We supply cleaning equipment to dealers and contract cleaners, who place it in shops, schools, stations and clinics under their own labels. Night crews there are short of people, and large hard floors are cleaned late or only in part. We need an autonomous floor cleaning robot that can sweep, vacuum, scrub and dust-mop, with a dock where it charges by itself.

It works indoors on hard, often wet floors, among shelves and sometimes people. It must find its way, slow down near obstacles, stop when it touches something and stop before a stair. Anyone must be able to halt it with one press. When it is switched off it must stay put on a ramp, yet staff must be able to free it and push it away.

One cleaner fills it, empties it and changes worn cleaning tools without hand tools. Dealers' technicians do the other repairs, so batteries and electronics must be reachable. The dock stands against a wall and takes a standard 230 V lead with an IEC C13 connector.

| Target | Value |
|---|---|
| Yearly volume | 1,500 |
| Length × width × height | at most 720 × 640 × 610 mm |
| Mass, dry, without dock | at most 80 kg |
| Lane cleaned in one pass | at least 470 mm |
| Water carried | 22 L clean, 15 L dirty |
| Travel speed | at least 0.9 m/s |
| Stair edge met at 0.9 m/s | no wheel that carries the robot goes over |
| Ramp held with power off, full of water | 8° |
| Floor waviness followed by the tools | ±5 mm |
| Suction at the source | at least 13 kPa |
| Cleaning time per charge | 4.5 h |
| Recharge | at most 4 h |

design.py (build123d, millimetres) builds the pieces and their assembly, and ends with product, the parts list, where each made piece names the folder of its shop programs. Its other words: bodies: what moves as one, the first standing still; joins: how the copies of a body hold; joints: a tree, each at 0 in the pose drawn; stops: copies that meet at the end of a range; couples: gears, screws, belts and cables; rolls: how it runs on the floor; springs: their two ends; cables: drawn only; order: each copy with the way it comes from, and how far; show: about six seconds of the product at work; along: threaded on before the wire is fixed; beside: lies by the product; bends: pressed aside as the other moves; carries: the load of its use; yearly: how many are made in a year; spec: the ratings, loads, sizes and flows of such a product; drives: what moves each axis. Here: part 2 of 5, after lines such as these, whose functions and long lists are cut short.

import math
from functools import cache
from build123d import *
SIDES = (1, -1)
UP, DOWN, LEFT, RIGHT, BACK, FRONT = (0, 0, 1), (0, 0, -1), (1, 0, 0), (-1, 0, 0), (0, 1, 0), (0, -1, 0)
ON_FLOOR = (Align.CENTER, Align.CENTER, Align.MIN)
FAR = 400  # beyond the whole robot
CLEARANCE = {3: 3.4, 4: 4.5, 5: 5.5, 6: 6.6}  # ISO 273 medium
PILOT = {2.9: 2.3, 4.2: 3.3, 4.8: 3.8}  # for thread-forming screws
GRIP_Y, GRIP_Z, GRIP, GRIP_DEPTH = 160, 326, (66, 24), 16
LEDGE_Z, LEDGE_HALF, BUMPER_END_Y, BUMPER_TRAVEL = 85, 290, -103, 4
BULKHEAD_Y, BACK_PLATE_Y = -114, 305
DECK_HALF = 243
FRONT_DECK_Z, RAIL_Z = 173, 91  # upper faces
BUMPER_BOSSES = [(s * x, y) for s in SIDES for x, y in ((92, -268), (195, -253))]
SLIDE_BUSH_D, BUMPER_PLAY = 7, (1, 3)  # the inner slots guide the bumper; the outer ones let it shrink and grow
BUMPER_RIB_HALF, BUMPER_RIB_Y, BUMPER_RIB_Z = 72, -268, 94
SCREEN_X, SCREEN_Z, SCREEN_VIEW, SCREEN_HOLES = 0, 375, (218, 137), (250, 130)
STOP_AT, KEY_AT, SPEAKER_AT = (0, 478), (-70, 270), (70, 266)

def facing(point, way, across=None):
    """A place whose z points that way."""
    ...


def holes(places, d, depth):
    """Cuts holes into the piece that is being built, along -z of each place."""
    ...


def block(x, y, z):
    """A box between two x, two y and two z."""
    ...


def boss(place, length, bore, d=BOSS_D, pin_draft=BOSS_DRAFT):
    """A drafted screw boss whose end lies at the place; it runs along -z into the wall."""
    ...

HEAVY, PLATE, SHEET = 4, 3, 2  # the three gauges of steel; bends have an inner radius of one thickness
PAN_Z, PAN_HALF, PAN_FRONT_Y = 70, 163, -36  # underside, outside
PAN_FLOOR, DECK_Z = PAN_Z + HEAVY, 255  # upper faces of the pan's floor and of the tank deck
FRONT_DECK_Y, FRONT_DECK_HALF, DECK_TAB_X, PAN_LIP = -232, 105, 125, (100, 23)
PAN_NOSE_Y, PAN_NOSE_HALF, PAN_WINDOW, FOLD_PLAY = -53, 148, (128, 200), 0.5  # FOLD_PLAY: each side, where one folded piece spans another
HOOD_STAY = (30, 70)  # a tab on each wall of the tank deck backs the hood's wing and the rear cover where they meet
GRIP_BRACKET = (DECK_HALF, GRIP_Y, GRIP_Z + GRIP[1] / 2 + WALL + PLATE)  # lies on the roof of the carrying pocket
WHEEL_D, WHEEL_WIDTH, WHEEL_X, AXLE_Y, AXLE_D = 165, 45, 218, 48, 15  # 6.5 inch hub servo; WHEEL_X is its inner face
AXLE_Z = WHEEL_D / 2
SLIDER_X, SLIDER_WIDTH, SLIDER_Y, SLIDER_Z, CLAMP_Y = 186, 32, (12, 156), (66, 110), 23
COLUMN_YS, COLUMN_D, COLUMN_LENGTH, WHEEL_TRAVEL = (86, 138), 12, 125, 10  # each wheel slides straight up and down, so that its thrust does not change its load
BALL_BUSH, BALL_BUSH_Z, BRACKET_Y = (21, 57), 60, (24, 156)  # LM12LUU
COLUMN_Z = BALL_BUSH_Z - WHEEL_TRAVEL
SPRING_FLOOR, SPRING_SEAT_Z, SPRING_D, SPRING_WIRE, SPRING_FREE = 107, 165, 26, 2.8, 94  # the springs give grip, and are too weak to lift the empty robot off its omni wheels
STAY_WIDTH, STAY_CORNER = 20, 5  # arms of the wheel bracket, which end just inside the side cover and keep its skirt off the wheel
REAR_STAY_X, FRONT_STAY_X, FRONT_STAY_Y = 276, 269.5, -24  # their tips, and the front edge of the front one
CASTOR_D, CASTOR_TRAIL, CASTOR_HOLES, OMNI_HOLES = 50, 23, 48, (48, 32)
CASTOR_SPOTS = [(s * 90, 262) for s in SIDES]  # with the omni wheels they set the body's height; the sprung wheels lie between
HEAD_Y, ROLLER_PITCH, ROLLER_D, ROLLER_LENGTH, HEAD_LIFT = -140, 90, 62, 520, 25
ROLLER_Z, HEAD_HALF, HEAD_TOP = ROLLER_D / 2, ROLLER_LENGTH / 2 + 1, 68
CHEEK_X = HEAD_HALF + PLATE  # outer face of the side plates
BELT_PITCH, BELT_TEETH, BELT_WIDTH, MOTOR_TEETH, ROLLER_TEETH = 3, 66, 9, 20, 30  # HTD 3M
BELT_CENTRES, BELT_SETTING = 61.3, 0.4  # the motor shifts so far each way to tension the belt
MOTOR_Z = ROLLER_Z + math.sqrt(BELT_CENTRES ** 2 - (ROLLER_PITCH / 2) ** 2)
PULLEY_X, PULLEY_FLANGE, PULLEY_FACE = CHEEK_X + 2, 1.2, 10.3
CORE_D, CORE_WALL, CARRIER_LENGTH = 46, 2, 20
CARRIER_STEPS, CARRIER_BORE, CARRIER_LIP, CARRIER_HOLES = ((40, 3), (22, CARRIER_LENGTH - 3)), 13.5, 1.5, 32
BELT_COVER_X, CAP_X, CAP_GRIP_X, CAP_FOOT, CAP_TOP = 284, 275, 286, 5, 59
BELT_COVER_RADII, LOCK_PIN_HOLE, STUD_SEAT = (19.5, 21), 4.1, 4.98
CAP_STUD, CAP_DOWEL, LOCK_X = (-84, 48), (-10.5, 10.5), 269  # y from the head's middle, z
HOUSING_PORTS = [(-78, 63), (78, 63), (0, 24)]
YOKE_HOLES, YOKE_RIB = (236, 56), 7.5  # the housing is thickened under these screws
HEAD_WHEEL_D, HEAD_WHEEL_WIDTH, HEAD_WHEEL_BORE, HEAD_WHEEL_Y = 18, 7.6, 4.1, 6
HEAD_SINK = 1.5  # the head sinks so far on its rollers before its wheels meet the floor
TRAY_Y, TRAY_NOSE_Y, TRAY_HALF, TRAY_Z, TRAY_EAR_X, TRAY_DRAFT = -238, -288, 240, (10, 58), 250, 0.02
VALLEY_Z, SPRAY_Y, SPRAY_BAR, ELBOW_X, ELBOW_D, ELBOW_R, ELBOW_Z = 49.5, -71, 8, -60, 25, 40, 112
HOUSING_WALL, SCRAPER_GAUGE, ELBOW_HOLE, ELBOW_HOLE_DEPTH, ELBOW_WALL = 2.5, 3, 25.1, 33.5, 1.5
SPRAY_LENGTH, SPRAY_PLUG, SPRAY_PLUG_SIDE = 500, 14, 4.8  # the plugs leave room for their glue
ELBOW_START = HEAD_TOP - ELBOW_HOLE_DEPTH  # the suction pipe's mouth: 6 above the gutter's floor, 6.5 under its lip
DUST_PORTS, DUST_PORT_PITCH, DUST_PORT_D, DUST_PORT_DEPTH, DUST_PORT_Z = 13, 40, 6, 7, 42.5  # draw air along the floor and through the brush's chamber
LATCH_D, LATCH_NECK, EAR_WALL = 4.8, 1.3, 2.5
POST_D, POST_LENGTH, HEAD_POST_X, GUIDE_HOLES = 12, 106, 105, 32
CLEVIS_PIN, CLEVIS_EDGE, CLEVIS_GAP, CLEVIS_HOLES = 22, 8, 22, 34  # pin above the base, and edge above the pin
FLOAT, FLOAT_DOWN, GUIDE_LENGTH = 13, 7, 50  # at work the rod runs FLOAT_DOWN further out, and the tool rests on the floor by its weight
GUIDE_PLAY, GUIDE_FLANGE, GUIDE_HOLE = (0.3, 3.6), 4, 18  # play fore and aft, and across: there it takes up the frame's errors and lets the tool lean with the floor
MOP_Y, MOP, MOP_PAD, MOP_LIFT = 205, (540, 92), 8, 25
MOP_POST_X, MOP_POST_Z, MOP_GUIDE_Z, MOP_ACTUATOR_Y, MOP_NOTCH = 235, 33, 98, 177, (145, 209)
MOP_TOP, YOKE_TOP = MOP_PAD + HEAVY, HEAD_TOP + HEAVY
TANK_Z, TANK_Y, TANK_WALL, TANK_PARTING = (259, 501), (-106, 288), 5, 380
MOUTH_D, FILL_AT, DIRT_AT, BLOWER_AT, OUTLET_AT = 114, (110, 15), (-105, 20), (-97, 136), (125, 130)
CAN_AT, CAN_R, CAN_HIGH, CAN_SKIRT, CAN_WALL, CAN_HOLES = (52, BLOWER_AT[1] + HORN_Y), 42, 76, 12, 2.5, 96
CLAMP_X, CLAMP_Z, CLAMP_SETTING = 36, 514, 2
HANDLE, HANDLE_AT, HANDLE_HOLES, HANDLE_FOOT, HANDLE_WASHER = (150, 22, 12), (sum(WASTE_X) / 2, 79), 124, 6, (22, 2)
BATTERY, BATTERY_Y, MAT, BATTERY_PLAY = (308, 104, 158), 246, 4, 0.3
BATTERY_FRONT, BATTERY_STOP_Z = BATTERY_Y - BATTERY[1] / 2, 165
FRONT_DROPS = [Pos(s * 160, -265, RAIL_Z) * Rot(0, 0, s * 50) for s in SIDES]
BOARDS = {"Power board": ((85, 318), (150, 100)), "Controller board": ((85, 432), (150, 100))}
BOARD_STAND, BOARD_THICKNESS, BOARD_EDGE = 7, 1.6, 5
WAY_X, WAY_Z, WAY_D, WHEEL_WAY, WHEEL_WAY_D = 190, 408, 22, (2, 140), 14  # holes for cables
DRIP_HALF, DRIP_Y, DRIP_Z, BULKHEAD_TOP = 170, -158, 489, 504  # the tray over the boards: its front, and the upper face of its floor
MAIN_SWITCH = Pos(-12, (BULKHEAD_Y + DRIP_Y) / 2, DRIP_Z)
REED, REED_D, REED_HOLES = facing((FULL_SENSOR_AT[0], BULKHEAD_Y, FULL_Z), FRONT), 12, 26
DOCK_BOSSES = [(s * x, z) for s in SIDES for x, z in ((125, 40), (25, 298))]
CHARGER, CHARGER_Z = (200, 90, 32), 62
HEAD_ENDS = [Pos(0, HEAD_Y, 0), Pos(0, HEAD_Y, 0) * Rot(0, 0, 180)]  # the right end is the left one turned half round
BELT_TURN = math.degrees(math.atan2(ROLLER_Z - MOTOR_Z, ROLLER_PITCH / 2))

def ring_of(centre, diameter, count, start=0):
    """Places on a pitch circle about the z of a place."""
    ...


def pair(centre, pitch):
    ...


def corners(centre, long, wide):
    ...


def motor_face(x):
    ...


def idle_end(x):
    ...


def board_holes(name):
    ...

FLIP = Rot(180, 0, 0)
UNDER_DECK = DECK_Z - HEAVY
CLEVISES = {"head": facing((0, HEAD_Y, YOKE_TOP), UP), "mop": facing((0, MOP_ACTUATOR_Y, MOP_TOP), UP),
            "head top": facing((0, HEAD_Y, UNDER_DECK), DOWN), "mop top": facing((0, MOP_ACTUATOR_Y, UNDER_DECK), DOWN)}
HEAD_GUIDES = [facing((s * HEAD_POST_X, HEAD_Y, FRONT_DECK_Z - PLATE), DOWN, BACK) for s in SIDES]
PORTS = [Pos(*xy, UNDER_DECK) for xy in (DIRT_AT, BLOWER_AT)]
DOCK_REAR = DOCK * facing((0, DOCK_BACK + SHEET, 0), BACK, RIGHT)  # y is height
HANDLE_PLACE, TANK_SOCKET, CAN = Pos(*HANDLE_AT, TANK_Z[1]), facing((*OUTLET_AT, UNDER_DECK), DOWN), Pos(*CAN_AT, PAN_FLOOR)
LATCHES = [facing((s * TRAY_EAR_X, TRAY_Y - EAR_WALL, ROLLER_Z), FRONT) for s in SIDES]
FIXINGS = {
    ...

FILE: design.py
    "mop posts": ("Screw M6x12", [facing((s * MOP_POST_X, MOP_Y, MOP_POST_Z - SHEET), DOWN) for s in SIDES]),
    "mop feet": ("Screw M4x6", [p for s in SIDES for p in pair(Pos(s * MOP_POST_X, MOP_Y - 29, MOP_TOP + SHEET), 16)]),
    "mop clevis": ("Screw M4x6", pair(CLEVISES["mop"] * Pos(0, 0, SHEET), CLEVIS_HOLES)),
    "dock shell": ("Tapping screw 4.8x13", [DOCK_REAR * Pos(x, z, 0) for x, z in DOCK_BOSSES]),
    "charger": ("Screw M4x8", corners(DOCK_REAR * Pos(0, CHARGER_Z, 0), 150, 50)),
}


# Groups that end in a lock nut, and what they clamp
GRIPS = {"castors": HEAVY + 2, "omni wheels": HEAVY + 2, "mop guides": GUIDE_FLANGE + HEAVY, "front deck": PLATE + FOLD_PLAY + HEAVY, "head guides": GUIDE_FLANGE + PLATE, "deck": 2 * HEAVY,
         "handle": HANDLE_FOOT + TANK_WALL + HANDLE_WASHER[1], "earth": SHEET + 1}


def screw_size(name):
    d, length = name.split()[-1].lstrip("M").split("x")
    return float(d), float(length)


def screw_holes(*groups, tapped=False, frame=Location()):
    """Cuts the holes for these screws into the piece that is being built, which stands at frame."""
    for group in groups:
        name, places = FIXINGS[group]
        d, length = screw_size(name)
        bore = (PILOT.get(d, d) if tapped else CLEARANCE[round(d)])
        holes([frame.inverse() * place * Pos(0, 0, 0.01) for place in places], bore, length + 3.5)


def flange(root, out, up, width, height, t=PLATE):
    """A bend and the flange after it. root: the middle of the plate's edge, on the face toward which it bends; height counts from that face."""
    plane = Plane(origin=root, x_dir=out, z_dir=Vector(out).cross(Vector(up)))
    with BuildPart() as bent:
        with BuildSketch(plane):
            with Locations((0, t)):
                Circle(2 * t)
                Circle(t, mode=Mode.SUBTRACT)
                Rectangle(2 * t, 2 * t, align=(Align.MIN, Align.MAX), mode=Mode.INTERSECT)
            if height > t:
                with Locations((t, t)):
                    Rectangle(t, height - t, align=(Align.MIN, Align.MIN))
        extrude(amount=width / 2, both=True)
    return bent.part


def mirrored(points):
    """An outline from its half at +x."""
    return [*points, *((-x, y) for x, y in reversed(points))]


def window(plane, centre, size, r=8, depth=PLATE):
    """Cuts a rounded opening into the piece that is being built."""
    with BuildSketch(plane) as opening:
        with Locations(centre):
            RectangleRounded(*size, r)
    extrude(opening.sketch, amount=depth + 1, both=True, mode=Mode.SUBTRACT)


# ---------------------------------------------------------------- frame
def make_base_pan():
    inner, rear = PAN_HALF - HEAVY, BACK_PLATE_Y - 2 * HEAVY
    middle, length = (PAN_FRONT_Y + rear - 4) / 2, rear - 4 - PAN_FRONT_Y
    with BuildPart() as pan:
        add(block((HEAVY - inner, inner - HEAVY), (PAN_FRONT_Y, rear), (PAN_Z, PAN_FLOOR)))
        add(block((-PAN_NOSE_HALF, PAN_NOSE_HALF), (PAN_NOSE_Y, PAN_FRONT_Y), (PAN_Z, PAN_FLOOR)))
        for s in SIDES:
            add(flange((s * (inner - HEAVY), middle, PAN_FLOOR), (s, 0, 0), UP, length, UNDER_DECK - 2 * HEAVY - PAN_FLOOR, HEAVY))
            add(flange((s * PAN_HALF, middle, UNDER_DECK - 2 * HEAVY), UP, (s, 0, 0), length, 28, HEAVY))
            with BuildSketch(Plane.YZ.offset(s * (PAN_HALF - HEAVY / 2))):  # horns for the front deck
                Polygon((PAN_FRONT_Y, 112), (PAN_FRONT_Y, 164), (-112, 164), (-112, 134), (-70, 134), align=None)
            extrude(amount=HEAVY / 2, both=True)
            window(Plane.YZ.offset(s * PAN_HALF), PAN_WINDOW, (70, 50), depth=HEAVY)
            holes([facing((s * (PAN_HALF + 1), *WHEEL_WAY), (s, 0, 0))], WHEEL_WAY_D, HEAVY + 2)  # the wheel's cable
        add(flange((0, rear, PAN_Z), BACK, DOWN, *PAN_LIP, HEAVY))  # turned down, so that the battery slides out over it
        holes([Pos(0, MOP_ACTUATOR_Y, PAN_FLOOR)], 34, HEAVY)
        holes([CAN], 2 * CAN_R + 1, HEAVY)  # the exhaust leaves under the robot
        screw_holes("castors", "omni wheels", "floor units", "strap", "battery stops", "wheel brackets", "front deck", "deck")
        screw_holes("mop brackets", "back plate", "silencer", tapped=True)
    return pan.part


def make_front_deck():
    under, front, edge = FRONT_DECK_Z - PLATE, FRONT_DECK_Y + PLATE, PAN_HALF + FOLD_PLAY - PLATE
    with BuildPart() as deck:
        with BuildSketch(Plane.XY.offset(under)):
            Polygon(*mirrored([(FRONT_DECK_HALF, front), (edge, -190), (edge, -42)]), align=None)
        extrude(amount=PLATE)
        for s in SIDES:
            add(flange((s * edge, -77, under), (s, 0, 0), DOWN, 70, 34))
        add(flange((0, front, under), FRONT, DOWN, 2 * FRONT_DECK_HALF, under - RAIL_Z - PLATE))
        add(flange((0, FRONT_DECK_Y - PLATE, RAIL_Z + PLATE), DOWN, FRONT, 2 * FRONT_DECK_HALF, PLATE))
        with BuildSketch(Plane.XY.offset(RAIL_Z - PLATE)):  # the rail that the bumper slides on
            start = FRONT_DECK_Y - 2 * PLATE
            Polygon(*mirrored([(FRONT_DECK_HALF, -286), (207, -263), (208, start - 2), (FRONT_DECK_HALF, start - 2), (FRONT_DECK_HALF, start)]), align=None)
            for (x, y), play in zip(BUMPER_BOSSES, 2 * BUMPER_PLAY):
                with Locations((x, y + BUMPER_TRAVEL / 2)):
                    RectangleRounded(SLIDE_BUSH_D + play, SLIDE_BUSH_D + BUMPER_TRAVEL, SLIDE_BUSH_D / 2, mode=Mode.SUBTRACT)
            with Locations(*(Pos(0, 0, -RAIL_Z) * sensor * Pos(0, -16) for sensor in FRONT_DROPS)):  # notches for their beams
                SlotOverall(28, 8, rotation=90, mode=Mode.SUBTRACT)
        extrude(amount=PLATE)
        holes([Pos(0, HEAD_Y, FRONT_DECK_Z)], 34, PLATE)
        holes([guide * Pos(0, 0, 1) for guide in HEAD_GUIDES], GUIDE_HOLE, PLATE + 2)
        window(Plane.XY.offset(under), (0, -85), (150, 44))
        window(Plane.XZ.offset(-FRONT_DECK_Y), (0, 135), (120, 26))
        screw_holes("front deck", "lidar", "fascia", "head guides", "front drops", "contact carriers")
        screw_holes("switches", "spring studs", tapped=True)
    return deck.part


def make_tank_deck():
    edge, rear = DECK_HALF - 2 * HEAVY, BACK_PLATE_Y - 2 * HEAVY
    middle, length, high = 114, 232, 117  # of its walls
    with BuildPart() as deck:
        with BuildSketch(Plane.XY.offset(UNDER_DECK)):
            Polygon(*mirrored([(36, HEAD_Y - 17), (36, -136), (190, -136), (222, -110), (edge, -70), (edge, 272), (212, rear)]), align=None)
        extrude(amount=HEAVY)
        for s in SIDES:
            add(flange((s * edge, middle, DECK_Z), (s, 0, 0), UP, length, high, HEAVY))
            with BuildSketch(Plane.YZ.offset(s * (DECK_HALF - HEAVY / 2))) as stay:
                with Locations((middle + length / 2, DECK_Z + high)):
                    Rectangle(*HOOD_STAY, align=(Align.MAX, Align.MIN))
                fillet(stay.vertices().group_by(Axis.Y)[-1], STAY_CORNER)
            extrude(amount=HEAVY / 2, both=True)
            window(Plane.YZ.offset(s * DECK_HALF), (GRIP_Y, GRIP_Z), (GRIP[0] + 20, GRIP[1] + 24), depth=HEAVY)
            window(Plane.YZ.offset(s * DECK_HALF), (60, 316), (80, 54), depth=HEAVY)
            add(flange((s * DECK_TAB_X, rear, DECK_Z), BACK, UP, 50, 27, HEAVY))
        holes([port * Pos(0, 0, HEAVY) for port in PORTS], 28.5, HEAVY)
        holes([Pos(*OUTLET_AT, DECK_Z)], 20, HEAVY)
        screw_holes("deck", "ports", "blower", "left cover", "right cover", "grip brackets")
        screw_holes("top clevises", "tank socket", "bulkhead", "back plate", "tank guides", tapped=True)
    return deck.part


def make_bulkhead():
    foot = DECK_Z + 2 * PLATE
    with BuildPart() as bulkhead:
        with BuildSketch(Plane.XZ.offset(-BULKHEAD_Y)):
            half = [(185, foot), (185, foot + 6), (231, foot + 12), (231, 295), (217, 390), (208, 430), (213, 480), (200, 492), (DRIP_HALF + 5, BULKHEAD_TOP)]
            Polygon(*mirrored(half), align=None)
            with Locations((CLAMP_X, 490)):
                Rectangle(32, CLAMP_Z + 6 - 490, align=(Align.CENTER, Align.MIN))
        extrude(amount=-PLATE)
        add(flange((0, BULKHEAD_Y, foot), DOWN, FRONT, 370, 21))
        holes([facing((s * WAY_X, BULKHEAD_Y, WAY_Z), FRONT) for s in SIDES], WAY_D, PLATE)
        holes([p * Pos(0, 0, -BOARD_STAND + 1) for name in BOARDS for p in board_holes(name)], 4.2, PLATE + 2)
        holes([REED], REED_D + 0.5, PLATE)
        screw_holes("bulkhead", "computer", "front panel", "hood", "drip tray")
        screw_holes("tank clamps", "reed switch", tapped=True)
    return bulkhead.part


def make_drip_tray():
    """Roofs the boards, and leads splashes off at its ends."""
    with BuildPart() as tray:
        add(block((-DRIP_HALF, DRIP_HALF), (DRIP_Y + 2 * SHEET, BULKHEAD_Y - 2 * SHEET), (DRIP_Z - SHEET, DRIP_Z)))
        add(flange((0, BULKHEAD_Y - 2 * SHEET, DRIP_Z), BACK, UP, 2 * DRIP_HALF, BULKHEAD_TOP - DRIP_Z, SHEET))
        add(flange((0, DRIP_Y + 2 * SHEET, DRIP_Z), FRONT, UP, 2 * DRIP_HALF, 12, SHEET))
        holes([MAIN_SWITCH], 16.2, SHEET)  # 16 mm panel hole
        screw_holes("drip tray", tapped=True)
    return tray.part


def make_back_plate():
    plane = Plane.XZ.offset(-BACK_PLATE_Y)
    with BuildPart() as plate:
        with BuildSketch(plane):
            with Locations((0, PAN_Z + 10)):
                RectangleRounded(2 * DECK_TAB_X + 50, 422, 8, align=(Align.CENTER, Align.MIN))
            with Locations((0, PAN_Z - PAN_LIP[1])):
                RectangleRounded(PAN_LIP[0], 50, 5, align=(Align.CENTER, Align.MIN))
            with Locations((CLAMP_X, 490)):
                Rectangle(32, CLAMP_Z + 6 - 490, align=(Align.CENTER, Align.MIN))
            with Locations(STOP_AT, KEY_AT, SPEAKER_AT):
                Circle(15, mode=Mode.SUBTRACT)
        extrude(amount=-HEAVY)
        window(plane, (SCREEN_X, SCREEN_Z), (200, 130), depth=HEAVY)
        window(plane, (0, 160), (160, 80), depth=HEAVY)
        screw_holes("back plate")
        screw_holes("rear cover", "hinges", "tank clamps", tapped=True)
    return plate.part


def wall_bracket(reach, width, t=HEAVY):
    """An angle on a wall. Its origin lies on the wall, at the shelf's upper face."""
    with BuildPart() as bracket:
        with BuildSketch(Plane.XY.offset(-t)) as shelf:
            with Locations((2 * t, 0)):
                Rectangle(reach - 2 * t, width, align=(Align.MIN, Align.CENTER))
            fillet(shelf.vertices().group_by(Axis.X)[-1], min(reach / 5, 8))
        extrude(amount=t)
        add(flange((2 * t, 0, 0), RIGHT, UP, width, 27, t))
    return bracket.part


MOP_BRACKET = (PAN_HALF, MOP_Y, MOP_GUIDE_Z)


def both_sides(x, y, z):
    """A place on the left, and its twin on the right, turned half round."""
    return [Pos(x, y, z), Pos(-x, y, z) * Rot(0, 0, 180)]


def make_grip_bracket():
    """Takes the hand's lift from the roof of the carrying pocket into the frame."""
    with BuildPart() as bracket:
        add(wall_bracket(16, 50, PLATE))
        screw_holes("grip brackets", tapped=True, frame=Pos(*GRIP_BRACKET))
    return bracket.part


def make_mop_bracket():
    with BuildPart() as bracket:
        add(wall_bracket(MOP_POST_X - PAN_HALF + 18, 56))
        holes([Pos(MOP_POST_X - PAN_HALF, 0, 0)], GUIDE_HOLE, HEAVY)
        screw_holes("mop brackets", "mop guides", frame=Pos(*MOP_BRACKET))
        for side in both_sides(*MOP_BRACKET):
            screw_holes("rear drops", frame=side)
    return bracket.part


STRAP = Pos(0, BATTERY_Y, PAN_FLOOR + MAT + BATTERY[2] + BATTERY_PLAY)
BATTERY_STOPS = [Pos(s * (PAN_HALF - HEAVY), BATTERY_FRONT, BATTERY_STOP_Z) * Rot(0, 90 - 90 * s, 0) for s in SIDES]


def make_battery_strap():
    half = PAN_HALF - 3 * HEAVY - FOLD_PLAY
    with BuildPart() as strap:
        Box(2 * half, 40, HEAVY, align=ON_FLOOR)
        for s in SIDES:
            add(flange((s * half, 0, 0), (s, 0, 0), DOWN, 40, 27, HEAVY))
        screw_holes("strap", tapped=True, frame=STRAP)
    return strap.part


def make_battery_stop():
    """Its origin lies on the pan's wall, at the face that the battery meets."""
    with BuildPart() as stop:
        add(block((-HEAVY, 0), (-29, -2 * HEAVY), (-15, 15)))
        add(flange((-HEAVY, -2 * HEAVY, 0), BACK, RIGHT, 30, 24, HEAVY))
        screw_holes("battery stops", tapped=True, frame=BATTERY_STOPS[0])
    return stop.part


def make_battery_mat():
    with BuildPart() as mat:
        with BuildSketch():
            RectangleRounded(BATTERY[0], BATTERY[1], 6)
            with Locations(*((x, y - BATTERY_Y) for x, y in CASTOR_SPOTS)):
                with GridLocations(CASTOR_HOLES, CASTOR_HOLES, 2, 2):
                    Circle(6.5, mode=Mode.SUBTRACT)
        extrude(amount=MAT)
    return mat.part


def make_tank_clamp():
    with BuildPart() as clamp:
        add(block((-16, 16), (2 * SHEET, 48), (0, SHEET)))
        add(flange((0, 2 * SHEET, SHEET), FRONT, UP, 32, CLAMP_Z + 5 - TANK_Z[1], SHEET))
        with BuildSketch(Plane.XZ):  # slots, to set it on the tank
            with Locations(*((s * 8, CLAMP_Z - TANK_Z[1]) for s in SIDES)):
                SlotCenterToCenter(2 * CLAMP_SETTING, CLEARANCE[3], rotation=90)
        extrude(amount=-SHEET, mode=Mode.SUBTRACT)
    return clamp.part


def turned(*steps, bore=0, edge=0.5):
    """A round piece along z, from (diameter, length) steps, with its ends broken."""
    points, z = [(bore / 2, 0)], 0
    for d, length in steps:
        points += [(d / 2, z), (d / 2, z + length)]
        z += length
    with BuildPart() as piece:
        with BuildSketch(Plane.XZ) as half:
            Polygon(*points, (bore / 2, z), align=None)
            if edge:
                chamfer([v for v in half.vertices() if v.X > bore / 2 + 1e-6 and min(abs(v.Y), abs(v.Y - z)) < 1e-6], edge)
        revolve(axis=Axis.Z)
    return piece.part


def drill_hole(place, d, thread, depth, thread_depth):
    """Cuts a blind hole, tapped or reamed to thread, with its 118 degree point into the piece that is being built, along -z of the place."""
    holes([place], d, depth)
    with Locations(place * Pos(0, 0, -depth) * FLIP):
        Cone(d / 2, 0, d / 2 / math.tan(math.radians(59)), align=ON_FLOOR, mode=Mode.SUBTRACT)
    holes([place], thread, thread_depth)


# ---------------------------------------------------------------- wheels and suspension
SHAFT_PLAY, END_HOLE = 0.04, (17, 13)  # depths of drill and M6 thread
SLIT, SPRING_POCKET, BUSH_SEAT = 2, SPRING_D + 0.6, BALL_BUSH[0] + 0.03  # the ball bushes are bonded in


@cache
def make_left_wheel_bracket():
    """A channel on the pan's wall: the columns stand on its lower shelf, and the spring bears on the upper one. An arm of each shelf backs the side cover."""
    middle, width, reach = sum(BRACKET_Y) / 2, BRACKET_Y[1] - BRACKET_Y[0], SLIDER_X + 18 - PAN_HALF - HEAVY
    edge, from_corner = PAN_HALF + HEAVY + reach, (Align.MIN, Align.MIN)
    with BuildPart() as bracket:
        add(block((PAN_HALF, PAN_HALF + HEAVY), BRACKET_Y, (COLUMN_Z + HEAVY, SPRING_SEAT_Z - HEAVY)))
        add(flange((PAN_HALF + HEAVY, middle, SPRING_SEAT_Z - HEAVY), UP, LEFT, width, reach, HEAVY))
        add(flange((PAN_HALF + HEAVY, middle, COLUMN_Z + HEAVY), DOWN, LEFT, width, reach, HEAVY))
        with BuildSketch(Plane.XY.offset(COLUMN_Z - HEAVY)) as rear_stay:  # passes behind the tyre
            with Locations((edge, BRACKET_Y[1] - STAY_WIDTH)):
                Rectangle(REAR_STAY_X - edge, STAY_WIDTH, align=from_corner)
            fillet(rear_stay.vertices().group_by(Axis.X)[-1], STAY_CORNER)
        extrude(amount=HEAVY)
        with BuildSketch(Plane.XY.offset(SPRING_SEAT_Z)) as front_stay:  # passes over the front of it
            with Locations((edge - STAY_WIDTH, FRONT_STAY_Y)):
                Rectangle(STAY_WIDTH, BRACKET_Y[0] - FRONT_STAY_Y, align=from_corner)
                Rectangle(FRONT_STAY_X - edge + STAY_WIDTH, STAY_WIDTH, align=from_corner)
            fillet(front_stay.vertices().filter_by(lambda v: v.Y < BRACKET_Y[0] - 1), STAY_CORNER)
        extrude(amount=HEAVY)
        holes([Pos(SLIDER_X, y, SPRING_SEAT_Z + HEAVY) for y in COLUMN_YS], COLUMN_D + 0.2, HEAVY)
        screw_holes("columns", "bump stops")
        screw_holes("wheel brackets", tapped=True)
    return bracket.part


def make_right_wheel_bracket():
    with BuildPart() as bracket:
        add(mirror(make_left_wheel_bracket(), Plane.YZ, mode=Mode.PRIVATE))
    return bracket.part


def make_wheel_slider():
    with BuildPart() as slider:
        add(block((-SLIDER_WIDTH / 2, SLIDER_WIDTH / 2), SLIDER_Y, SLIDER_Z))
        holes([facing((SLIDER_WIDTH / 2, AXLE_Y, AXLE_Z), LEFT)], AXLE_D, SLIDER_WIDTH)
        holes([Pos(0, y, SLIDER_Z[1]) for y in COLUMN_YS], BUSH_SEAT, SLIDER_Z[1] - SLIDER_Z[0])
        add(block((-SLIDER_WIDTH, SLIDER_WIDTH), (0, AXLE_Y), (AXLE_Z - SLIT / 2, AXLE_Z + SLIT / 2)), mode=Mode.SUBTRACT)  # the clamp's slit
        holes([Pos(0, AXLE_Y, SLIDER_Z[1])], SPRING_POCKET, SLIDER_Z[1] - SPRING_FLOOR)
        holes([Pos(0, CLAMP_Y, SLIDER_Z[1])], CLEARANCE[6], SLIDER_Z[1] - AXLE_Z)
        holes([Pos(0, CLAMP_Y, SLIDER_Z[1])], 6, SLIDER_Z[1] - SLIDER_Z[0])
        holes([Pos(0, AXLE_Y, AXLE_Z)], 6, AXLE_Z - SLIDER_Z[0])  # for the set screw on the axle's flat
    return slider.part


def make_column():
    with BuildPart() as column:
        add(turned((COLUMN_D, COLUMN_LENGTH), edge=0.8))
        drill_hole(FLIP, 5, 6, *END_HOLE)
    return column.part


def make_ball_bush():
    with BuildPart() as bush:
        add(turned(BALL_BUSH, bore=COLUMN_D + 0.04, edge=0.5))
    return bush.part


def coil(outer, wire, length):
    with BuildPart() as spring:
        Cylinder(outer / 2, length, align=ON_FLOOR)
        Cylinder(outer / 2 - wire, length, align=ON_FLOOR, mode=Mode.SUBTRACT)
    return spring.part


def make_wheel_spring():
    return coil(SPRING_D, SPRING_WIRE, SPRING_SEAT_Z - SPRING_FLOOR)


BUMPER_SPRING = (7, 0.7, FRONT_DECK_Y - PLATE - BUMPER_RIB_Y, 42)  # outer, wire, fitted, free


def make_bumper_spring():
    return coil(*BUMPER_SPRING[:3])


AXLE_SLOT = 8  # from the wheel's inner face to where the cable leaves the axle, upward


def make_hub_stator():
    """The fixed part of the hub servo: axle with a flat, and the wound stator. z = 0 is the wheel's inner face."""
    reach = WHEEL_X - SLIDER_X + SLIDER_WIDTH / 2
    with BuildPart() as stator:
        with Locations((0, 0, -reach)):
            add(turned((AXLE_D, SLIDER_WIDTH), (20, reach - SLIDER_WIDTH + 9), (108, 25), (17, 7)))
        with Locations((0, 0, 9)):
            with PolarLocations(50, 18):
                Box(12, 4, 25, align=ON_FLOOR, mode=Mode.SUBTRACT)
        add(block((-10, 10), (AXLE_D / 2 - 1, 10), (-reach, SLIDER_WIDTH - reach)), mode=Mode.SUBTRACT)
        holes([facing((0, -10, -AXLE_SLOT), FRONT)], 7, 10)
    return stator.part


HUB_D = 134


def make_hub_rotor():
    with BuildPart() as rotor:
        add(turned((HUB_D, WHEEL_WIDTH), edge=1.5))
        holes([Pos(0, 0, 36)], 109, 29)
        holes([Pos(0, 0, 41.2)], 17.1, 6)
        holes([Pos(0, 0, 8)], 20.1, 8)
        with Locations((0, 0, WHEEL_WIDTH - 1.5)):
            Cylinder(58, 2, align=ON_FLOOR, mode=Mode.SUBTRACT)
            Cylinder(22, 1.5, align=ON_FLOOR)
        holes(ring_of(Pos(0, 0, WHEEL_WIDTH), 124, 6), 5, 1)
    return rotor.part


def make_tyre():
    with BuildPart() as tyre:
        with BuildSketch(Plane.XZ) as section:
            with Locations((HUB_D / 2, 0)):
                Rectangle((WHEEL_D - HUB_D) / 2, WHEEL_WIDTH, align=(Align.MIN, Align.MIN))
            fillet(section.vertices().group_by(Axis.X)[-1], 7)
            with Locations(*((WHEEL_D / 2, WHEEL_WIDTH / 2 + s * 7) for s in SIDES)):
                Rectangle(4, 2.5, mode=Mode.SUBTRACT)
        revolve(axis=Axis.Z)
    return tyre.part


def make_castor_plate():
    with BuildPart() as plate:
        with BuildSketch():
            RectangleRounded(60, 60, 5)
            with GridLocations(CASTOR_HOLES, CASTOR_HOLES, 2, 2):
                Circle(3.1, mode=Mode.SUBTRACT)
        extrude(amount=-2)
        with Locations(Pos(0, 0, -2) * FLIP):
            add(turned((36, 3.8), (8, 6.4), (12, 1.8), edge=0))  # race and king pin
    return plate.part


def make_castor_fork():
    axle = CASTOR_D / 2 - PAN_Z
    with BuildPart() as fork:
        with BuildSketch(Plane.YZ):
            Polygon((-20, -10), (20, -10), (CASTOR_TRAIL + 8, axle), (CASTOR_TRAIL + 2, axle - 8), (CASTOR_TRAIL - 7, axle - 5), (-20, -18), align=None)
        extrude(amount=14.5, both=True)
        add(block((-12.5, 12.5), (-30, 50), (-12, -PAN_Z)), mode=Mode.SUBTRACT)
        with Locations((0, 0, -10)):
            Cone(20, 18, 4, align=ON_FLOOR)
        holes([Location()], 8.2, 14)
        with Locations(facing((0, CASTOR_TRAIL, axle), LEFT)):
            Cylinder(3, 36)
    return fork.part


def make_castor_wheel():
    with BuildPart() as wheel:
        Cylinder(CASTOR_D / 2, 20)
        fillet(wheel.edges().filter_by(GeomType.CIRCLE), 3)
        Cylinder(7.5, 24.6)
        Hole(3.1)
    return wheel.part


OMNI_WIDTH, OMNI_ROLLERS, OMNI_ROLLER_D = 25, 6, 11


def make_omni_fork():
    axle = CASTOR_D / 2 - PAN_Z
    with BuildPart() as fork:
        with BuildSketch(Plane.YZ):
            Polygon(*mirrored([(7, axle - 7), (18, -2)]), align=None)
        extrude(amount=OMNI_WIDTH / 2 + 2.5, both=True)
        add(block([s * (OMNI_WIDTH / 2 + 0.3) for s in SIDES], (-20, 20), (0, -PAN_Z)), mode=Mode.SUBTRACT)
        with BuildSketch():
            RectangleRounded(OMNI_HOLES[0] + 12, OMNI_HOLES[1] + 12, 5)
            with GridLocations(*OMNI_HOLES, 2, 2):
                Circle(3.1, mode=Mode.SUBTRACT)
        extrude(amount=-2)
        with Locations(facing((0, 0, axle), LEFT)):
            Cylinder(3, OMNI_WIDTH + 10)
    return fork.part


def make_omni_wheel():  # two rows of rollers, which let it run sideways; they are drawn as one with the hub
    r = (CASTOR_D - OMNI_ROLLER_D) / 2
    with BuildPart() as wheel:
        for k, s in enumerate(SIDES):
            with BuildPart():
                with Locations((0, 0, s * (OMNI_WIDTH - OMNI_ROLLER_D - 1) / 2)):
                    Torus(r, OMNI_ROLLER_D / 2)
                    with PolarLocations(r, OMNI_ROLLERS, (15 + 30 * k)):
                        Box(2 * OMNI_ROLLER_D, 5, 2 * OMNI_ROLLER_D, mode=Mode.SUBTRACT)
        Cylinder(r - 1, OMNI_WIDTH)
        Hole(3.1)
    return wheel.part


# ---------------------------------------------------------------- lifts and mop
def make_clevis():
    with BuildPart() as fork:
        Box(CLEVIS_HOLES + 12, CLEVIS_GAP - 2 * SHEET, SHEET, align=ON_FLOOR)
        for s in SIDES:
            add(flange((0, s * (CLEVIS_GAP / 2 - SHEET), SHEET), (0, s, 0), UP, CLEVIS_HOLES + 12, CLEVIS_PIN + CLEVIS_EDGE - SHEET, SHEET))
        holes([facing((0, CLEVIS_GAP, CLEVIS_PIN), BACK)], 6.2, 2 * CLEVIS_GAP)
        holes(pair(Pos(0, 0, SHEET), CLEVIS_HOLES), CLEARANCE[4], SHEET)
    return fork.part


def make_guide_post():
    with BuildPart() as post:
        add(turned((POST_D - SHAFT_PLAY, POST_LENGTH), edge=1))
        drill_hole(FLIP, 5, 6, *END_HOLE)
    return post.part


def guide_barrel(grow):
    """The bush's oval bore, grown; it narrows toward the tip."""
    with BuildPart() as barrel:
        with BuildSketch(Plane.XY.offset(GUIDE_LENGTH)):
            SlotOverall(POST_D + GUIDE_PLAY[1] + 2 * grow, POST_D + GUIDE_PLAY[0] + 2 * grow, rotation=90)
        extrude(amount=-GUIDE_LENGTH, taper=-0.55)
    return barrel.part


def make_guide_bush():
    with BuildPart() as bush:
        with BuildSketch():
            SlotOverall(GUIDE_HOLES + 14, 27)
        extrude(amount=GUIDE_FLANGE, taper=1)
        add(guide_barrel(3))
        add(guide_barrel(0), mode=Mode.SUBTRACT)
        holes(pair(Pos(0, 0, GUIDE_FLANGE), GUIDE_HOLES), CLEARANCE[4], GUIDE_FLANGE)
    return bush.part


EYE_D, EYE_BORE, EYE_WIDTH, ROD_D, ROD_BORE, ROD_TIP = 13, 6.05, CLEVIS_GAP - 0.4, 20, 56, 5.5  # ROD_TIP: from the pin to the rod's end, which stays clear of the clevis
ACTUATOR_OUT = CLEVIS_EDGE + HEAD_LIFT + 1  # from the lower pin to the case


def actuator_case(length):
    """Hangs from its eye at the origin."""
    with BuildPart() as case:
        with Locations(FLIP):
            add(turned((11, 11), (28, length - 11), edge=0.8))
        with Locations(facing((0, 0, 0), BACK)):
            Cylinder(EYE_D / 2, EYE_WIDTH)
            Hole(EYE_BORE / 2)
        holes([Pos(0, 0, -length) * FLIP], ROD_D + 0.1, ROD_BORE)
    return case.part


def make_head_actuator():
    return actuator_case(UNDER_DECK - YOKE_TOP - 2 * CLEVIS_PIN - ACTUATOR_OUT)


def make_mop_actuator():
    return actuator_case(UNDER_DECK - MOP_TOP - 2 * CLEVIS_PIN - ACTUATOR_OUT)

def make_actuator_rod():
    """Its end is slotted: the tool hangs on a pin at the origin, and the floor may push that pin up by FLOAT."""
    with BuildPart() as rod:
        with Locations((0, 0, -ROD_TIP)):
            add(turned((ROD_D, ROD_TIP + ACTUATOR_OUT + ROD_BORE - HEAD_LIFT - 1), edge=1))
        with BuildSketch(Plane.XZ):
            with Locations((0, FLOAT / 2)):
                SlotCenterToCenter(FLOAT, EYE_BORE, rotation=90)
        extrude(amount=ROD_D, both=True, mode=Mode.SUBTRACT)
    return rod.part


def mop_plan(inset):
    """The mop's outline, cut back for the castors."""
    x, y, notch = MOP[0] / 2 - inset, MOP[1] / 2 - inset, MOP_NOTCH[1] - MOP_Y - inset / 2
    with BuildSketch() as plan:
        Polygon(*mirrored([(x, -y), (x, y), (MOP_NOTCH[0] + 20, y), (MOP_NOTCH[0], notch)]), align=None)
        fillet(plan.vertices(), 10 - inset)
    return plan.sketch


def make_mop_pad():
    with BuildPart() as pad:
        extrude(mop_plan(0), amount=MOP_PAD)
    return pad.part


def make_mop_holder():
    with BuildPart() as holder:
        extrude(mop_plan(4), amount=HEAVY)
        screw_holes("mop feet", "mop clevis", tapped=True, frame=Pos(0, MOP_Y, MOP_PAD))
    return holder.part


def make_mop_foot():
    rise, web = MOP_POST_Z - MOP_TOP, -15
    with BuildPart() as foot:
        add(block((-15, 15), (-37, web - 2 * SHEET), (0, SHEET)))
        add(flange((0, web - 2 * SHEET, SHEET), BACK, UP, 30, rise - 3 * SHEET, SHEET))
        add(flange((0, web, rise - 2 * SHEET), UP, BACK, 30, 11 - web, SHEET))
        screw_holes("mop feet", "mop posts", frame=Pos(MOP_POST_X, MOP_Y, MOP_TOP))
    return foot.part


# ---------------------------------------------------------------- cleaning head; its pieces are drawn with y from the head's middle
HEAD = HEAD_ENDS[0]


def housing_section():
    w, end, gutter = HOUSING_WALL, ROLLER_PITCH / 2 + 38, HOUSING_PORTS[2][1] + 2
    under, valley, lip = HEAD_TOP - w, VALLEY_Z - w, TRAY_Z[1] + 0.5
    rib = [(35, under), (32, HEAD_TOP - YOKE_RIB), (22, HEAD_TOP - YOKE_RIB), (18, 53.4)]
    outside = [(TRAY_Y - HEAD_Y - 1, lip + w), (-end, lip + w), (-end, HEAD_TOP), (-23, HEAD_TOP), (-16, 55), (-10, VALLEY_Z),
               (10, VALLEY_Z), (16, 55), (23, HEAD_TOP), (end, HEAD_TOP), (end, 8)]
    inside = [(end - w, 8), (end - w, under), *rib, (11, valley), (-11, valley), (-12.6, 47), (-8.6, 38), (-8.6, gutter + w),
              (8.5, gutter + w), (10.5, 38.5), (13.5, 41), (15.6, 41), (15, 39), (12.8, 37), (11, gutter), (-11, gutter), (-11, 37.5), *((-y, z) for y, z in reversed(rib)),
              (w - end, under), (w - end, lip), (TRAY_Y - HEAD_Y - 1, lip)]  # with the gutter between the rollers, whose lip lies against the pile
    with BuildSketch(Plane.YZ) as section:
        Polygon(*outside, *inside, align=None)
        with Locations(*HOUSING_PORTS):
            Circle(4.5)
            Circle(3.3 / 2, mode=Mode.SUBTRACT)
    return section.sketch


def dust_ports():
    return [facing(((k - (DUST_PORTS - 1) / 2) * DUST_PORT_PITCH, -15, DUST_PORT_Z), FRONT) for k in range(DUST_PORTS)]


def make_head_housing():
    with BuildPart() as housing:
        extrude(housing_section(), amount=HEAD_HALF, both=True)
        drill_hole(Pos(ELBOW_X, 0, HEAD_TOP), ELBOW_HOLE, ELBOW_HOLE, ELBOW_HOLE_DEPTH, ELBOW_HOLE_DEPTH)
        holes(dust_ports(), DUST_PORT_D, DUST_PORT_DEPTH)
        holes([Pos(0, SPRAY_Y - HEAD_Y, HEAD_TOP)], CLEARANCE[5], HOUSING_WALL)
        screw_holes("side plates", "yoke", tapped=True, frame=HEAD)
        screw_holes("scraper", "spray bar", frame=HEAD)
    return housing.part


def make_scraper():
    with BuildPart() as scraper:
        with BuildSketch(Plane.XY.offset(VALLEY_Z - HOUSING_WALL - SCRAPER_GAUGE)):
            with Locations((0, 1)):
                Rectangle(ROLLER_LENGTH, 18.5, align=(Align.CENTER, Align.MIN))
            with Locations((ELBOW_X, 0)):
                Circle(ELBOW_D / 2 + 0.5, mode=Mode.SUBTRACT)
        extrude(amount=SCRAPER_GAUGE)
        screw_holes("scraper", tapped=True, frame=HEAD)
    return scraper.part


SPRAY_WALL, SPRAY_CORNER, JETS, JET_D = 1.5, 1, 12, 0.6
SPRAY = Pos(0, SPRAY_Y, HEAD_TOP - HOUSING_WALL - SPRAY_BAR / 2)


def jet_places():
    return [facing(((k - (JETS - 1) / 2) * 42, -1, -SPRAY_BAR / 2), DOWN) for k in range(JETS)]


def make_spray_bar():
    with BuildPart() as bar:
        with BuildSketch(Plane.YZ):
            RectangleRounded(SPRAY_BAR, SPRAY_BAR, SPRAY_CORNER)
            Rectangle(SPRAY_BAR - 2 * SPRAY_WALL, SPRAY_BAR - 2 * SPRAY_WALL, mode=Mode.SUBTRACT)
        extrude(amount=SPRAY_LENGTH / 2, both=True)
        holes(jet_places(), JET_D, SPRAY_WALL)
        holes([Pos(0, 0, SPRAY_BAR / 2)], 5, SPRAY_WALL)
        holes([SPRAY.inverse() * p for p in FIXINGS["spray bar"][1]], CLEARANCE[3], HOUSING_WALL + SPRAY_WALL)
    return bar.part


def make_spray_plug():
    """Bonded into the bar's end; it takes the bar's screw, which so stays dry."""
    with BuildPart() as plug:
        Box(SPRAY_PLUG, SPRAY_PLUG_SIDE, SPRAY_PLUG_SIDE)
        Hole(3 / 2)
    return plug.part


def make_hose_nipple():  # for 4 mm tube
    with BuildPart() as nipple:
        with Locations((0, 0, -4.5)):
            add(turned((5, 4.5), (8, 3), (4, 4), (4.8, 3), (4, 2), bore=2.5, edge=0))
    return nipple.part


ELBOW_END_Y = 62


def make_suction_elbow():
    with BuildPart() as elbow:
        with BuildLine(Plane.YZ) as way:
            FilletPolyline((0, ELBOW_START), (0, ELBOW_Z), (ELBOW_END_Y, ELBOW_Z), radius=ELBOW_R)
        with BuildSketch(Plane.XY.offset(ELBOW_START)):
            Circle(ELBOW_D / 2)
            Circle(ELBOW_D / 2 - ELBOW_WALL, mode=Mode.SUBTRACT)
        sweep(path=way.line)
    return elbow.part


def make_yoke():
    with BuildPart() as yoke:
        with BuildSketch(Plane.XY.offset(HEAD_TOP)):
            RectangleRounded(254, 80, 8)
            with Locations((ELBOW_X, 20)):
                SlotOverall(ELBOW_D + 46, ELBOW_D + 3, rotation=90, mode=Mode.SUBTRACT)
        extrude(amount=HEAVY)
        screw_holes("yoke", "head posts", frame=HEAD)
        screw_holes("head clevis", tapped=True, frame=HEAD)
    return yoke.part


def make_side_plate():
    """The left one: the front roller comes out through its arch, and the rear roller's drive stands on it."""
    end = HEAD_Y - TRAY_Y - 2 * PLATE
    with BuildPart() as plate:
        with BuildSketch(Plane.YZ.offset(HEAD_HALF)):
            with Locations((0, 4)):
                RectangleRounded(2 * end, HEAD_TOP + 1 - 4, 4, align=(Align.CENTER, Align.MIN))
            with Locations((0, MOTOR_Z)):
                Circle(20)
                Circle(10 + BELT_SETTING, mode=Mode.SUBTRACT)
            with Locations((-ROLLER_PITCH / 2, ROLLER_Z)):
                Circle(ROLLER_D / 2 + 1, mode=Mode.SUBTRACT)
            with Locations((ROLLER_PITCH / 2, ROLLER_Z)):
                Circle(6.5, mode=Mode.SUBTRACT)
        extrude(amount=PLATE)
        for s in SIDES:  # lugs for the debris tray
            add(flange((HEAD_HALF, s * end, ROLLER_Z), (0, s, 0), RIGHT, 22, 19))
            holes([facing((TRAY_EAR_X, s * (end + 2 * PLATE), ROLLER_Z), (0, s, 0))], STUD_SEAT, PLATE)
        holes([facing((CHEEK_X, *spot), LEFT) for spot in (CAP_STUD, CAP_DOWEL)], STUD_SEAT, PLATE)
        holes([facing((CHEEK_X, HEAD_WHEEL_Y, HEAD_WHEEL_D / 2 + HEAD_SINK), LEFT)], 3, PLATE)
        holes([HEAD.inverse() * p for p in FIXINGS["motors"][1]], 3 + 2 * BELT_SETTING, PLATE)
        screw_holes("side plates", frame=HEAD)
        screw_holes("carriers", "belt covers", tapped=True, frame=HEAD)
    return plate.part


STUD_STEPS, LOCK_HOLE, LOCK_HEAD = ((5.03, PLATE), (7.9, 8.5)), 3.1, 8.5


def make_cap_stud():
    with BuildPart() as stud:
        with Locations((0, 0, -PLATE)):
            add(turned(*STUD_STEPS, edge=0.3))
        holes([facing((0, 5, LOCK_X - CHEEK_X), BACK)], LOCK_HOLE, 10)
    return stud.part


def make_lock_pin():
    with BuildPart() as pin:
        with BuildSketch(Plane.XZ) as half:
            neck, reach = CAP_TOP - CAP_STUD[1] - 4.2, CAP_TOP - CAP_STUD[1] + 4
            Polygon((0, 4), (LOCK_HEAD / 2, 4), (LOCK_HEAD / 2, 0), (2, 0), (2, -neck), (1.5, -neck), (1.5, -reach), (1.95, -reach - 0.4), (1.2, -reach - 2.4), (0, -reach - 2.4), align=None)
            fillet(half.vertices().group_by(Axis.Y)[-1].sort_by(Axis.X)[-1], 3)
        revolve(axis=Axis.Z)
        add(block((-3, 3), (-0.5, 0.5), (-2, -reach - 3)), mode=Mode.SUBTRACT)  # lets the barb spring
    return pin.part


def cap_body(wall):
    """The end cap with its grip, drawn in by wall."""
    front, rear, low = TRAY_Y - HEAD_Y + 2 + wall, -5 - wall, CAP_FOOT + wall
    with BuildPart() as body:
        with BuildSketch(Plane.YZ.offset(CHEEK_X - wall)) as side:
            Polygon((front, low), (rear, low), (rear, 40 - 0.4 * wall), (-23 - 0.4 * wall, CAP_TOP - wall), (front, CAP_TOP - wall), align=None)
            fillet(side.vertices(), 4.5 - wall)
        extrude(amount=CAP_X - CHEEK_X, taper=0.7)
        with BuildSketch(Plane.YZ.offset(CAP_X - wall)):
            with Locations((-ROLLER_PITCH / 2, ROLLER_Z)):
                RectangleRounded(42 - 2 * wall, 22 - 2 * wall, 4 - wall)
        extrude(amount=CAP_GRIP_X - CAP_X, taper=1.5)
    return body.part


IDLE_BEARING_X = 249  # inner face of the 608 in the roller's far plug
IDLE_SEAT, IDLE_HOLE = idle_end(IDLE_BEARING_X + 7.2) * FLIP, (7.95, 22)


def moulded_end_cap():
    with BuildPart() as cap:
        add(cap_body(0))
        add(cap_body(2), mode=Mode.SUBTRACT)
        add(boss(IDLE_SEAT, CAP_GRIP_X - IDLE_BEARING_X - 8.2, 7.5, 12))
        for spot, bore in ((CAP_STUD, 8.1), (CAP_DOWEL, 5.15)):
            add(boss(facing((CHEEK_X, *spot), RIGHT), CAP_X - CHEEK_X - 1, bore, bore + 3.6))
    return cap.part


def make_end_cap():
    with BuildPart() as cap:
        add(moulded_end_cap())
        holes([Pos(LOCK_X, CAP_STUD[0], CAP_TOP)], LOCK_PIN_HOLE, CAP_TOP - CAP_STUD[1] + 8)
        holes([IDLE_SEAT], *IDLE_HOLE)
    return cap.part


def belt_cover_body(wall):
    with BuildPart() as body:
        with BuildSketch(Plane(motor_face(CHEEK_X - wall) * Rot(0, 0, BELT_TURN))) as side:
            small, large = (r - wall for r in BELT_COVER_RADII)
            lean = math.asin((large - small) / BELT_CENTRES)
            near, far = Vector(-small * math.sin(lean), small * math.cos(lean)), Vector(BELT_CENTRES - large * math.sin(lean), large * math.cos(lean))
            with BuildLine():
                Line(near, far)
                ThreePointArc(far, (BELT_CENTRES + large, 0), (far.X, -far.Y))
                Line((far.X, -far.Y), (near.X, -near.Y))
                ThreePointArc((near.X, -near.Y), (-small, 0), near)
            make_face()
        extrude(amount=BELT_COVER_X - CHEEK_X, taper=1)
        fillet(body.edges().group_by(Axis.X)[-1], 3 - wall)
    return body.part


def belt_cover_well(wall):
    """The screw's well, grown by wall."""
    seat = HEAD.inverse() * FIXINGS["belt covers"][1][0]
    return Solid.make_cone(4.1 + wall, 4.4 + wall, BELT_COVER_X - CHEEK_X, Plane(seat).offset(-wall))


def make_belt_cover():
    with BuildPart() as cover:
        add(belt_cover_body(0))
        add(belt_cover_body(2).cut(belt_cover_well(2)), mode=Mode.SUBTRACT)
        add(belt_cover_well(0), mode=Mode.SUBTRACT)
        screw_holes("belt covers", frame=HEAD)
    return cover.part


D_FLAT = 0.6


def d_section(d):
    with BuildSketch() as section:
        Circle(d / 2)
        with Locations((d / 2 - D_FLAT, 0)):
            Rectangle(d, d, align=(Align.MIN, Align.CENTER), mode=Mode.SUBTRACT)
    return section.sketch


def make_gear_motor():
    with BuildPart() as motor:
        with Locations((0, 0, -112)):
            add(turned((42, 74), (36, 38), (20, 2), edge=0.5))
        holes([Pos(0, 0, 2)], 8.1, 14)
        holes(ring_of(Location(), 28, 4, 45), 3, 8)
    return motor.part


def make_motor_shaft():
    with BuildPart() as shaft:
        with Locations((0, 0, -11.8)):
            Cylinder(4, 16.8, align=ON_FLOOR)
        extrude(d_section(8).moved(Pos(0, 0, 5)), amount=2 * PULLEY_FLANGE + PULLEY_FACE)
    return shaft.part


def pitch_radius(teeth):
    return teeth * BELT_PITCH / (2 * math.pi)


def belt_point(s, h):
    """The point that lies s along the belt from the motor's pulley, and h outside the pitch line."""
    r1, r2 = pitch_radius(MOTOR_TEETH), pitch_radius(ROLLER_TEETH)
    a = math.asin((r1 - r2) / BELT_CENTRES)
    run, wrap = BELT_CENTRES * math.cos(a), r2 * (math.pi - 2 * a)
    if s < run:
        return (r1 + h) * math.sin(a) + s * math.cos(a), (r1 + h) * math.cos(a) - s * math.sin(a)
    if s < run + wrap:
        t = math.pi / 2 - a - (s - run) / r2
        return BELT_CENTRES + (r2 + h) * math.cos(t), (r2 + h) * math.sin(t)
    if s < 2 * run + wrap:
        return BELT_CENTRES + (r2 + h) * math.sin(a) - (s - run - wrap) * math.cos(a), -(r2 + h) * math.cos(a) - (s - run - wrap) * math.sin(a)
    t = a - math.pi / 2 - (s - 2 * run - wrap) / r1
    return (r1 + h) * math.cos(t), (r1 + h) * math.sin(t)


def pulley(teeth, first, open_side=False):
    """HTD 3M, with a groove at the angle first. The belt comes off over an open side."""
    tip = pitch_radius(teeth) - 0.38
    with BuildPart() as wheel:
        add(turned((2 * tip + 4, PULLEY_FLANGE), (2 * tip, PULLEY_FACE), (2 * tip + (-4 if open_side else 4), PULLEY_FLANGE), edge=0))
        with BuildSketch(Plane.XY.offset(PULLEY_FLANGE)):
            with PolarLocations(tip, teeth, first):
                Polygon((0.3, 1.15), (-1.28, 0.7), (-1.28, -0.7), (0.3, -1.15), align=None)
        extrude(amount=PULLEY_FACE, mode=Mode.SUBTRACT)
        extrude(d_section(8.04), amount=2 * PULLEY_FLANGE + PULLEY_FACE, mode=Mode.SUBTRACT)  # held by retaining compound
    return wheel.part


def make_motor_pulley():
    x, y = belt_point((BELT_TEETH - 2.5) * BELT_PITCH, 0)
    return pulley(MOTOR_TEETH, math.degrees(math.atan2(y, x)))


def make_roller_pulley():
    x, y = belt_point(26.5 * BELT_PITCH, 0)
    return pulley(ROLLER_TEETH, math.degrees(math.atan2(y, x - BELT_CENTRES)), open_side=True)


def make_belt():
    tooth = ((-1.05, -0.38), (-0.55, -1.5), (0.55, -1.5), (1.05, -0.38))
    with BuildPart() as belt:
        with BuildSketch():
            Polygon(*(belt_point(k * BELT_PITCH / 2, 0.8) for k in range(2 * BELT_TEETH, 0, -1)), align=None)
            Polygon(*[belt_point((k + 0.5) * BELT_PITCH + u, h) for k in range(BELT_TEETH) for u, h in tooth][::-1], align=None, mode=Mode.SUBTRACT)
        extrude(amount=BELT_WIDTH)
    return belt.part


BEARING_688, BEARING_608 = (8, 10.6, 13.4, 16, 5), (8, 12.5, 17.5, 22, 7)  # bore, inner ring, outer ring's bore, outside, width
CARRIER_SEAT = BEARING_688[3] - 0.01
DRIVER_X, DRIVER_LENGTH = HEAD_HALF - CARRIER_LENGTH - 1.5, 15  # the driver's outer end
STUB_START, STUB_END = DRIVER_X - DRIVER_LENGTH, PULLEY_X + 2 * PULLEY_FLANGE + PULLEY_FACE


def bearing_inner(size):
    with BuildPart() as ring:
        add(turned((size[1], size[4]), bore=size[0], edge=0))
    return ring.part


def bearing_outer(size):
    with BuildPart() as ring:
        add(turned((size[3], 0.3), (size[3], size[4] - 0.3), bore=size[1] + 0.2, edge=0))
        holes([Pos(0, 0, size[4]), FLIP], size[2], 0.3)
    return ring.part


def make_bearing_carrier():
    """z = 0 is the side plate; it reaches into the roller."""
    with BuildPart() as carrier:
        add(turned(*CARRIER_STEPS, bore=CARRIER_BORE, edge=0.3))
        holes([FLIP], CARRIER_SEAT, CARRIER_LENGTH - CARRIER_LIP)
        holes(ring_of(Pos(0, 0, 3), CARRIER_HOLES, 3), CLEARANCE[3], 3)
    return carrier.part


STUB_STEPS = [(8, HEAD_HALF - CARRIER_LENGTH + CARRIER_LIP + 5 - STUB_START), (10, CARRIER_LENGTH - CARRIER_LIP - 10), (8, STUB_END - HEAD_HALF + 5)]
STUB_FLATS = [(0, DRIVER_LENGTH), (PULLEY_X - STUB_START, STUB_END - STUB_START)]


def make_stub_shaft():
    with BuildPart() as shaft:
        add(turned(*STUB_STEPS, edge=0.4))
        add([block((4 - D_FLAT, 6), (-5, 5), span) for span in STUB_FLATS], mode=Mode.SUBTRACT)
    return shaft.part


FIN, FINS, DRIVER_D = 2.2, 4, 38


def make_roller_driver():
    with BuildPart() as driver:
        with BuildSketch():
            Circle(6.5)
            with PolarLocations(0, FINS):
                Rectangle(DRIVER_D / 2 - 0.55, FIN, align=(Align.MIN, Align.CENTER))  # the tips centre the roller
        extrude(amount=DRIVER_LENGTH, taper=0.55)
        Cylinder(DRIVER_D / 2, 2, align=ON_FLOOR)
        extrude(d_section(8.32), amount=DRIVER_LENGTH, taper=0.53, mode=Mode.SUBTRACT)
    return driver.part


CORE_BORE, PLUG_LENGTH = CORE_D - 2 * CORE_WALL, 15


def plug_cup():
    """Bonded into the roller's core; closed at z = 0."""
    with BuildPart() as cup:
        Cone(CORE_BORE / 2 - 0.02, CORE_BORE / 2 - 0.16, PLUG_LENGTH, align=ON_FLOOR)
        with Locations((0, 0, 2.2)):
            Cone(CORE_BORE / 2 - 2.4, CORE_BORE / 2 - 2.2, PLUG_LENGTH - 2.2, align=ON_FLOOR, mode=Mode.SUBTRACT)
    return cup.part


def make_drive_plug():
    with BuildPart() as plug:
        add(plug_cup())
        with BuildSketch(Plane.XY.offset(2)):
            with PolarLocations(13.4, FINS):  # a pair of ribs for each fin of the driver
                with GridLocations(0, FIN + 1.7, 1, 2):
                    Rectangle(13, 1.6)
        extrude(amount=PLUG_LENGTH - 2, taper=0.55)
    return plug.part


PLUG_MOUTH, PLUG_DRILL, PLUG_SEAT = Pos(0, 0, PLUG_LENGTH), BEARING_608[3] - 0.2, BEARING_608[3] + 0.05  # the 608 is bonded into a reamed seat


def moulded_idle_plug():
    with BuildPart() as plug:
        add(plug_cup())
        Cone(13.4, 13.2, PLUG_LENGTH, align=ON_FLOOR)
        with Locations((0, 0, 2.2)):
            Cone(10.3, 10.5, PLUG_LENGTH - 2.2, align=ON_FLOOR, mode=Mode.SUBTRACT)
    return plug.part


def make_idle_plug():
    with BuildPart() as plug:
        add(moulded_idle_plug())
        drill_hole(PLUG_MOUTH, PLUG_DRILL, PLUG_SEAT, BEARING_608[4], BEARING_608[4])
    return plug.part


def make_roller_core():
    with BuildPart() as core:
        Cylinder(CORE_D / 2, ROLLER_LENGTH)
        Hole(CORE_BORE / 2)
    return core.part


def make_pile_sleeve():
    with BuildPart() as sleeve:
        Cylinder(ROLLER_D / 2, ROLLER_LENGTH)
        Hole(CORE_D / 2 + 0.03)
    return sleeve.part


def make_bristle_sleeve():
    with BuildSketch(Plane.XY.offset(-ROLLER_LENGTH / 2)) as section:
        with PolarLocations(0, 6):
            Rectangle(ROLLER_D / 2 - 0.15, 5, align=(Align.MIN, Align.CENTER))
        Circle(CORE_D / 2 + 2)
    with BuildPart() as sleeve:
        add(Solid.extrude_linear_with_rotation(section.sketch.face(), (0, 0, 0), (0, 0, ROLLER_LENGTH), 240))
        Cylinder(CORE_D / 2 + 0.03, 2 * ROLLER_LENGTH, mode=Mode.SUBTRACT)
    return sleeve.part


def make_head_wheel():
    with BuildPart() as wheel:
        add(turned((HEAD_WHEEL_D, HEAD_WHEEL_WIDTH), bore=HEAD_WHEEL_BORE, edge=0))
    return wheel.part


def make_shoulder_screw():  # z = 0 is the shoulder
    with BuildPart() as screw:
        with Locations((0, 0, -PLATE)):
            add(turned((3, PLATE), (3.98, 8), (7, 3), edge=0.3))
        add(hex_socket(11, 2, 2), mode=Mode.SUBTRACT)
    return screw.part


def tray_body(wall):
    """The debris tray: a bowed box, open toward the roller."""
    half, start = TRAY_HALF - wall, TRAY_Y + wall
    with BuildPart() as body:
        with BuildSketch() as plan:
            with BuildLine():
                bow = ThreePointArc((1 - half, TRAY_NOSE_Y + 32 + wall), (0, TRAY_NOSE_Y + wall), (half - 1, TRAY_NOSE_Y + 32 + wall))
                Polyline(bow @ 1, (half, start), (-half, start), bow @ 0)
            make_face()
            fillet(plan.vertices().group_by(Axis.Y)[0], 10 - wall)
        extrude(amount=HEAD_TOP)
        with BuildSketch(Plane.YZ):
            low, high = TRAY_Z[0] + wall, TRAY_Z[1] - wall
            Polygon((TRAY_Y + 5, low - 5 * TRAY_DRAFT), (TRAY_NOSE_Y - 5, low + (TRAY_Y - TRAY_NOSE_Y + 5) * TRAY_DRAFT), (TRAY_NOSE_Y - 5, high - 5.5), (TRAY_Y + 5, high + 0.5), align=None)
        extrude(amount=FAR, both=True, mode=Mode.INTERSECT)
        if not wall:
            fillet([e for e in body.edges() if e.center().Y < TRAY_Y - 1 and e.bounding_box().size.Z < 10], 2.5)
    return body.part


def make_debris_tray():
    with BuildPart() as tray:
        add(tray_body(0))
        for s in SIDES:  # ears, each a small box round its latch
            plane = Plane.XZ.offset(-TRAY_Y)
            with BuildSketch(plane):
                with Locations((s * (TRAY_EAR_X + 1), ROLLER_Z)):
                    RectangleRounded(26, 22, 2.5)
            extrude(amount=11, taper=1.5)
            with BuildSketch(plane.offset(EAR_WALL)):
                with Locations((s * (TRAY_EAR_X + 1.4), ROLLER_Z)):
                    RectangleRounded(19, 16, 1.5)
            extrude(amount=9, taper=-1.5, mode=Mode.SUBTRACT)
        add(tray_body(2.5), mode=Mode.SUBTRACT)
        holes(LATCHES, LATCH_D + 0.2, EAR_WALL)
        holes([place * Pos(0, 0, -LATCH_NECK) for place in LATCHES], LATCH_D + 2, EAR_WALL - LATCH_NECK)
    return tray.part


def make_tray_latch():
    """A bead keeps it in the tray's ear; pushed, its split end spreads behind the lug, and pulled, it lets go."""
    r, grip = LATCH_D / 2, EAR_WALL + PLATE + 0.2
    with BuildPart() as latch:
        with BuildSketch(Plane.XZ):
            Polygon((0, 10), (4.5, 10), (5, 7.5), (2.5, 7), (2.5, 1.5), (4.5, 1.5), (4.5, 0), (r, 0), (r, -LATCH_NECK), (r + 0.5, -LATCH_NECK), (r, 0.1 - EAR_WALL),
                    (r, -grip), (r + 0.5, -grip - 0.5), (r - 0.6, -grip - 3.3), (0, -grip - 3.3), align=None)
        revolve(axis=Axis.Z)
        add(block((-4, 4), (-0.7, 0.7), (-0.5, -grip - 4)), mode=Mode.SUBTRACT)
    return latch.part


LIP_HALF = TRAY_HALF - 6
LIP_GAP = 5  # over the floor at work: grit and crumbs pass under it to the brush, and larger litter folds it
LIP_TIP = (31, LIP_GAP + HEAD_SINK - TRAY_Z[0])
LIP_SECTION = [(-12, 2.5 + 12 * TRAY_DRAFT), (0, 2.5), (0, 8), (2, 8), LIP_TIP, (LIP_TIP[0], LIP_TIP[1] + 1.2), (2, 10), (-2.5, 10), (-2.5, 4.7), (-12, 4.7)]  # from the tray's lower rim


def make_tray_lip():  # a ramp that leads what the roller throws into the tray, and a dam that keeps it there
    with BuildPart() as lip:
        with BuildSketch(Plane.YZ):
            Polygon(*LIP_SECTION, align=None)
        extrude(amount=LIP_HALF, both=True)
    return lip.part


# ---------------------------------------------------------------- water and air
TANK_RADII = (62, 18, 12)  # outer corners, inner corners, top and bottom edges
LEVEL_Y, FITTING_HOLE, VENT_D, CAP_RIM, PORT_FLANGE, SPIGOT_D = 200, 19, 2, 7, 68, 4.8
GROMMET_WALL, SQUEEZE = 1.5, 0.3
CAP_R, FITTING_D = MOUTH_D / 2 - GROMMET_WALL + SQUEEZE, FITTING_HOLE - 2 * (GROMMET_WALL - SQUEEZE)
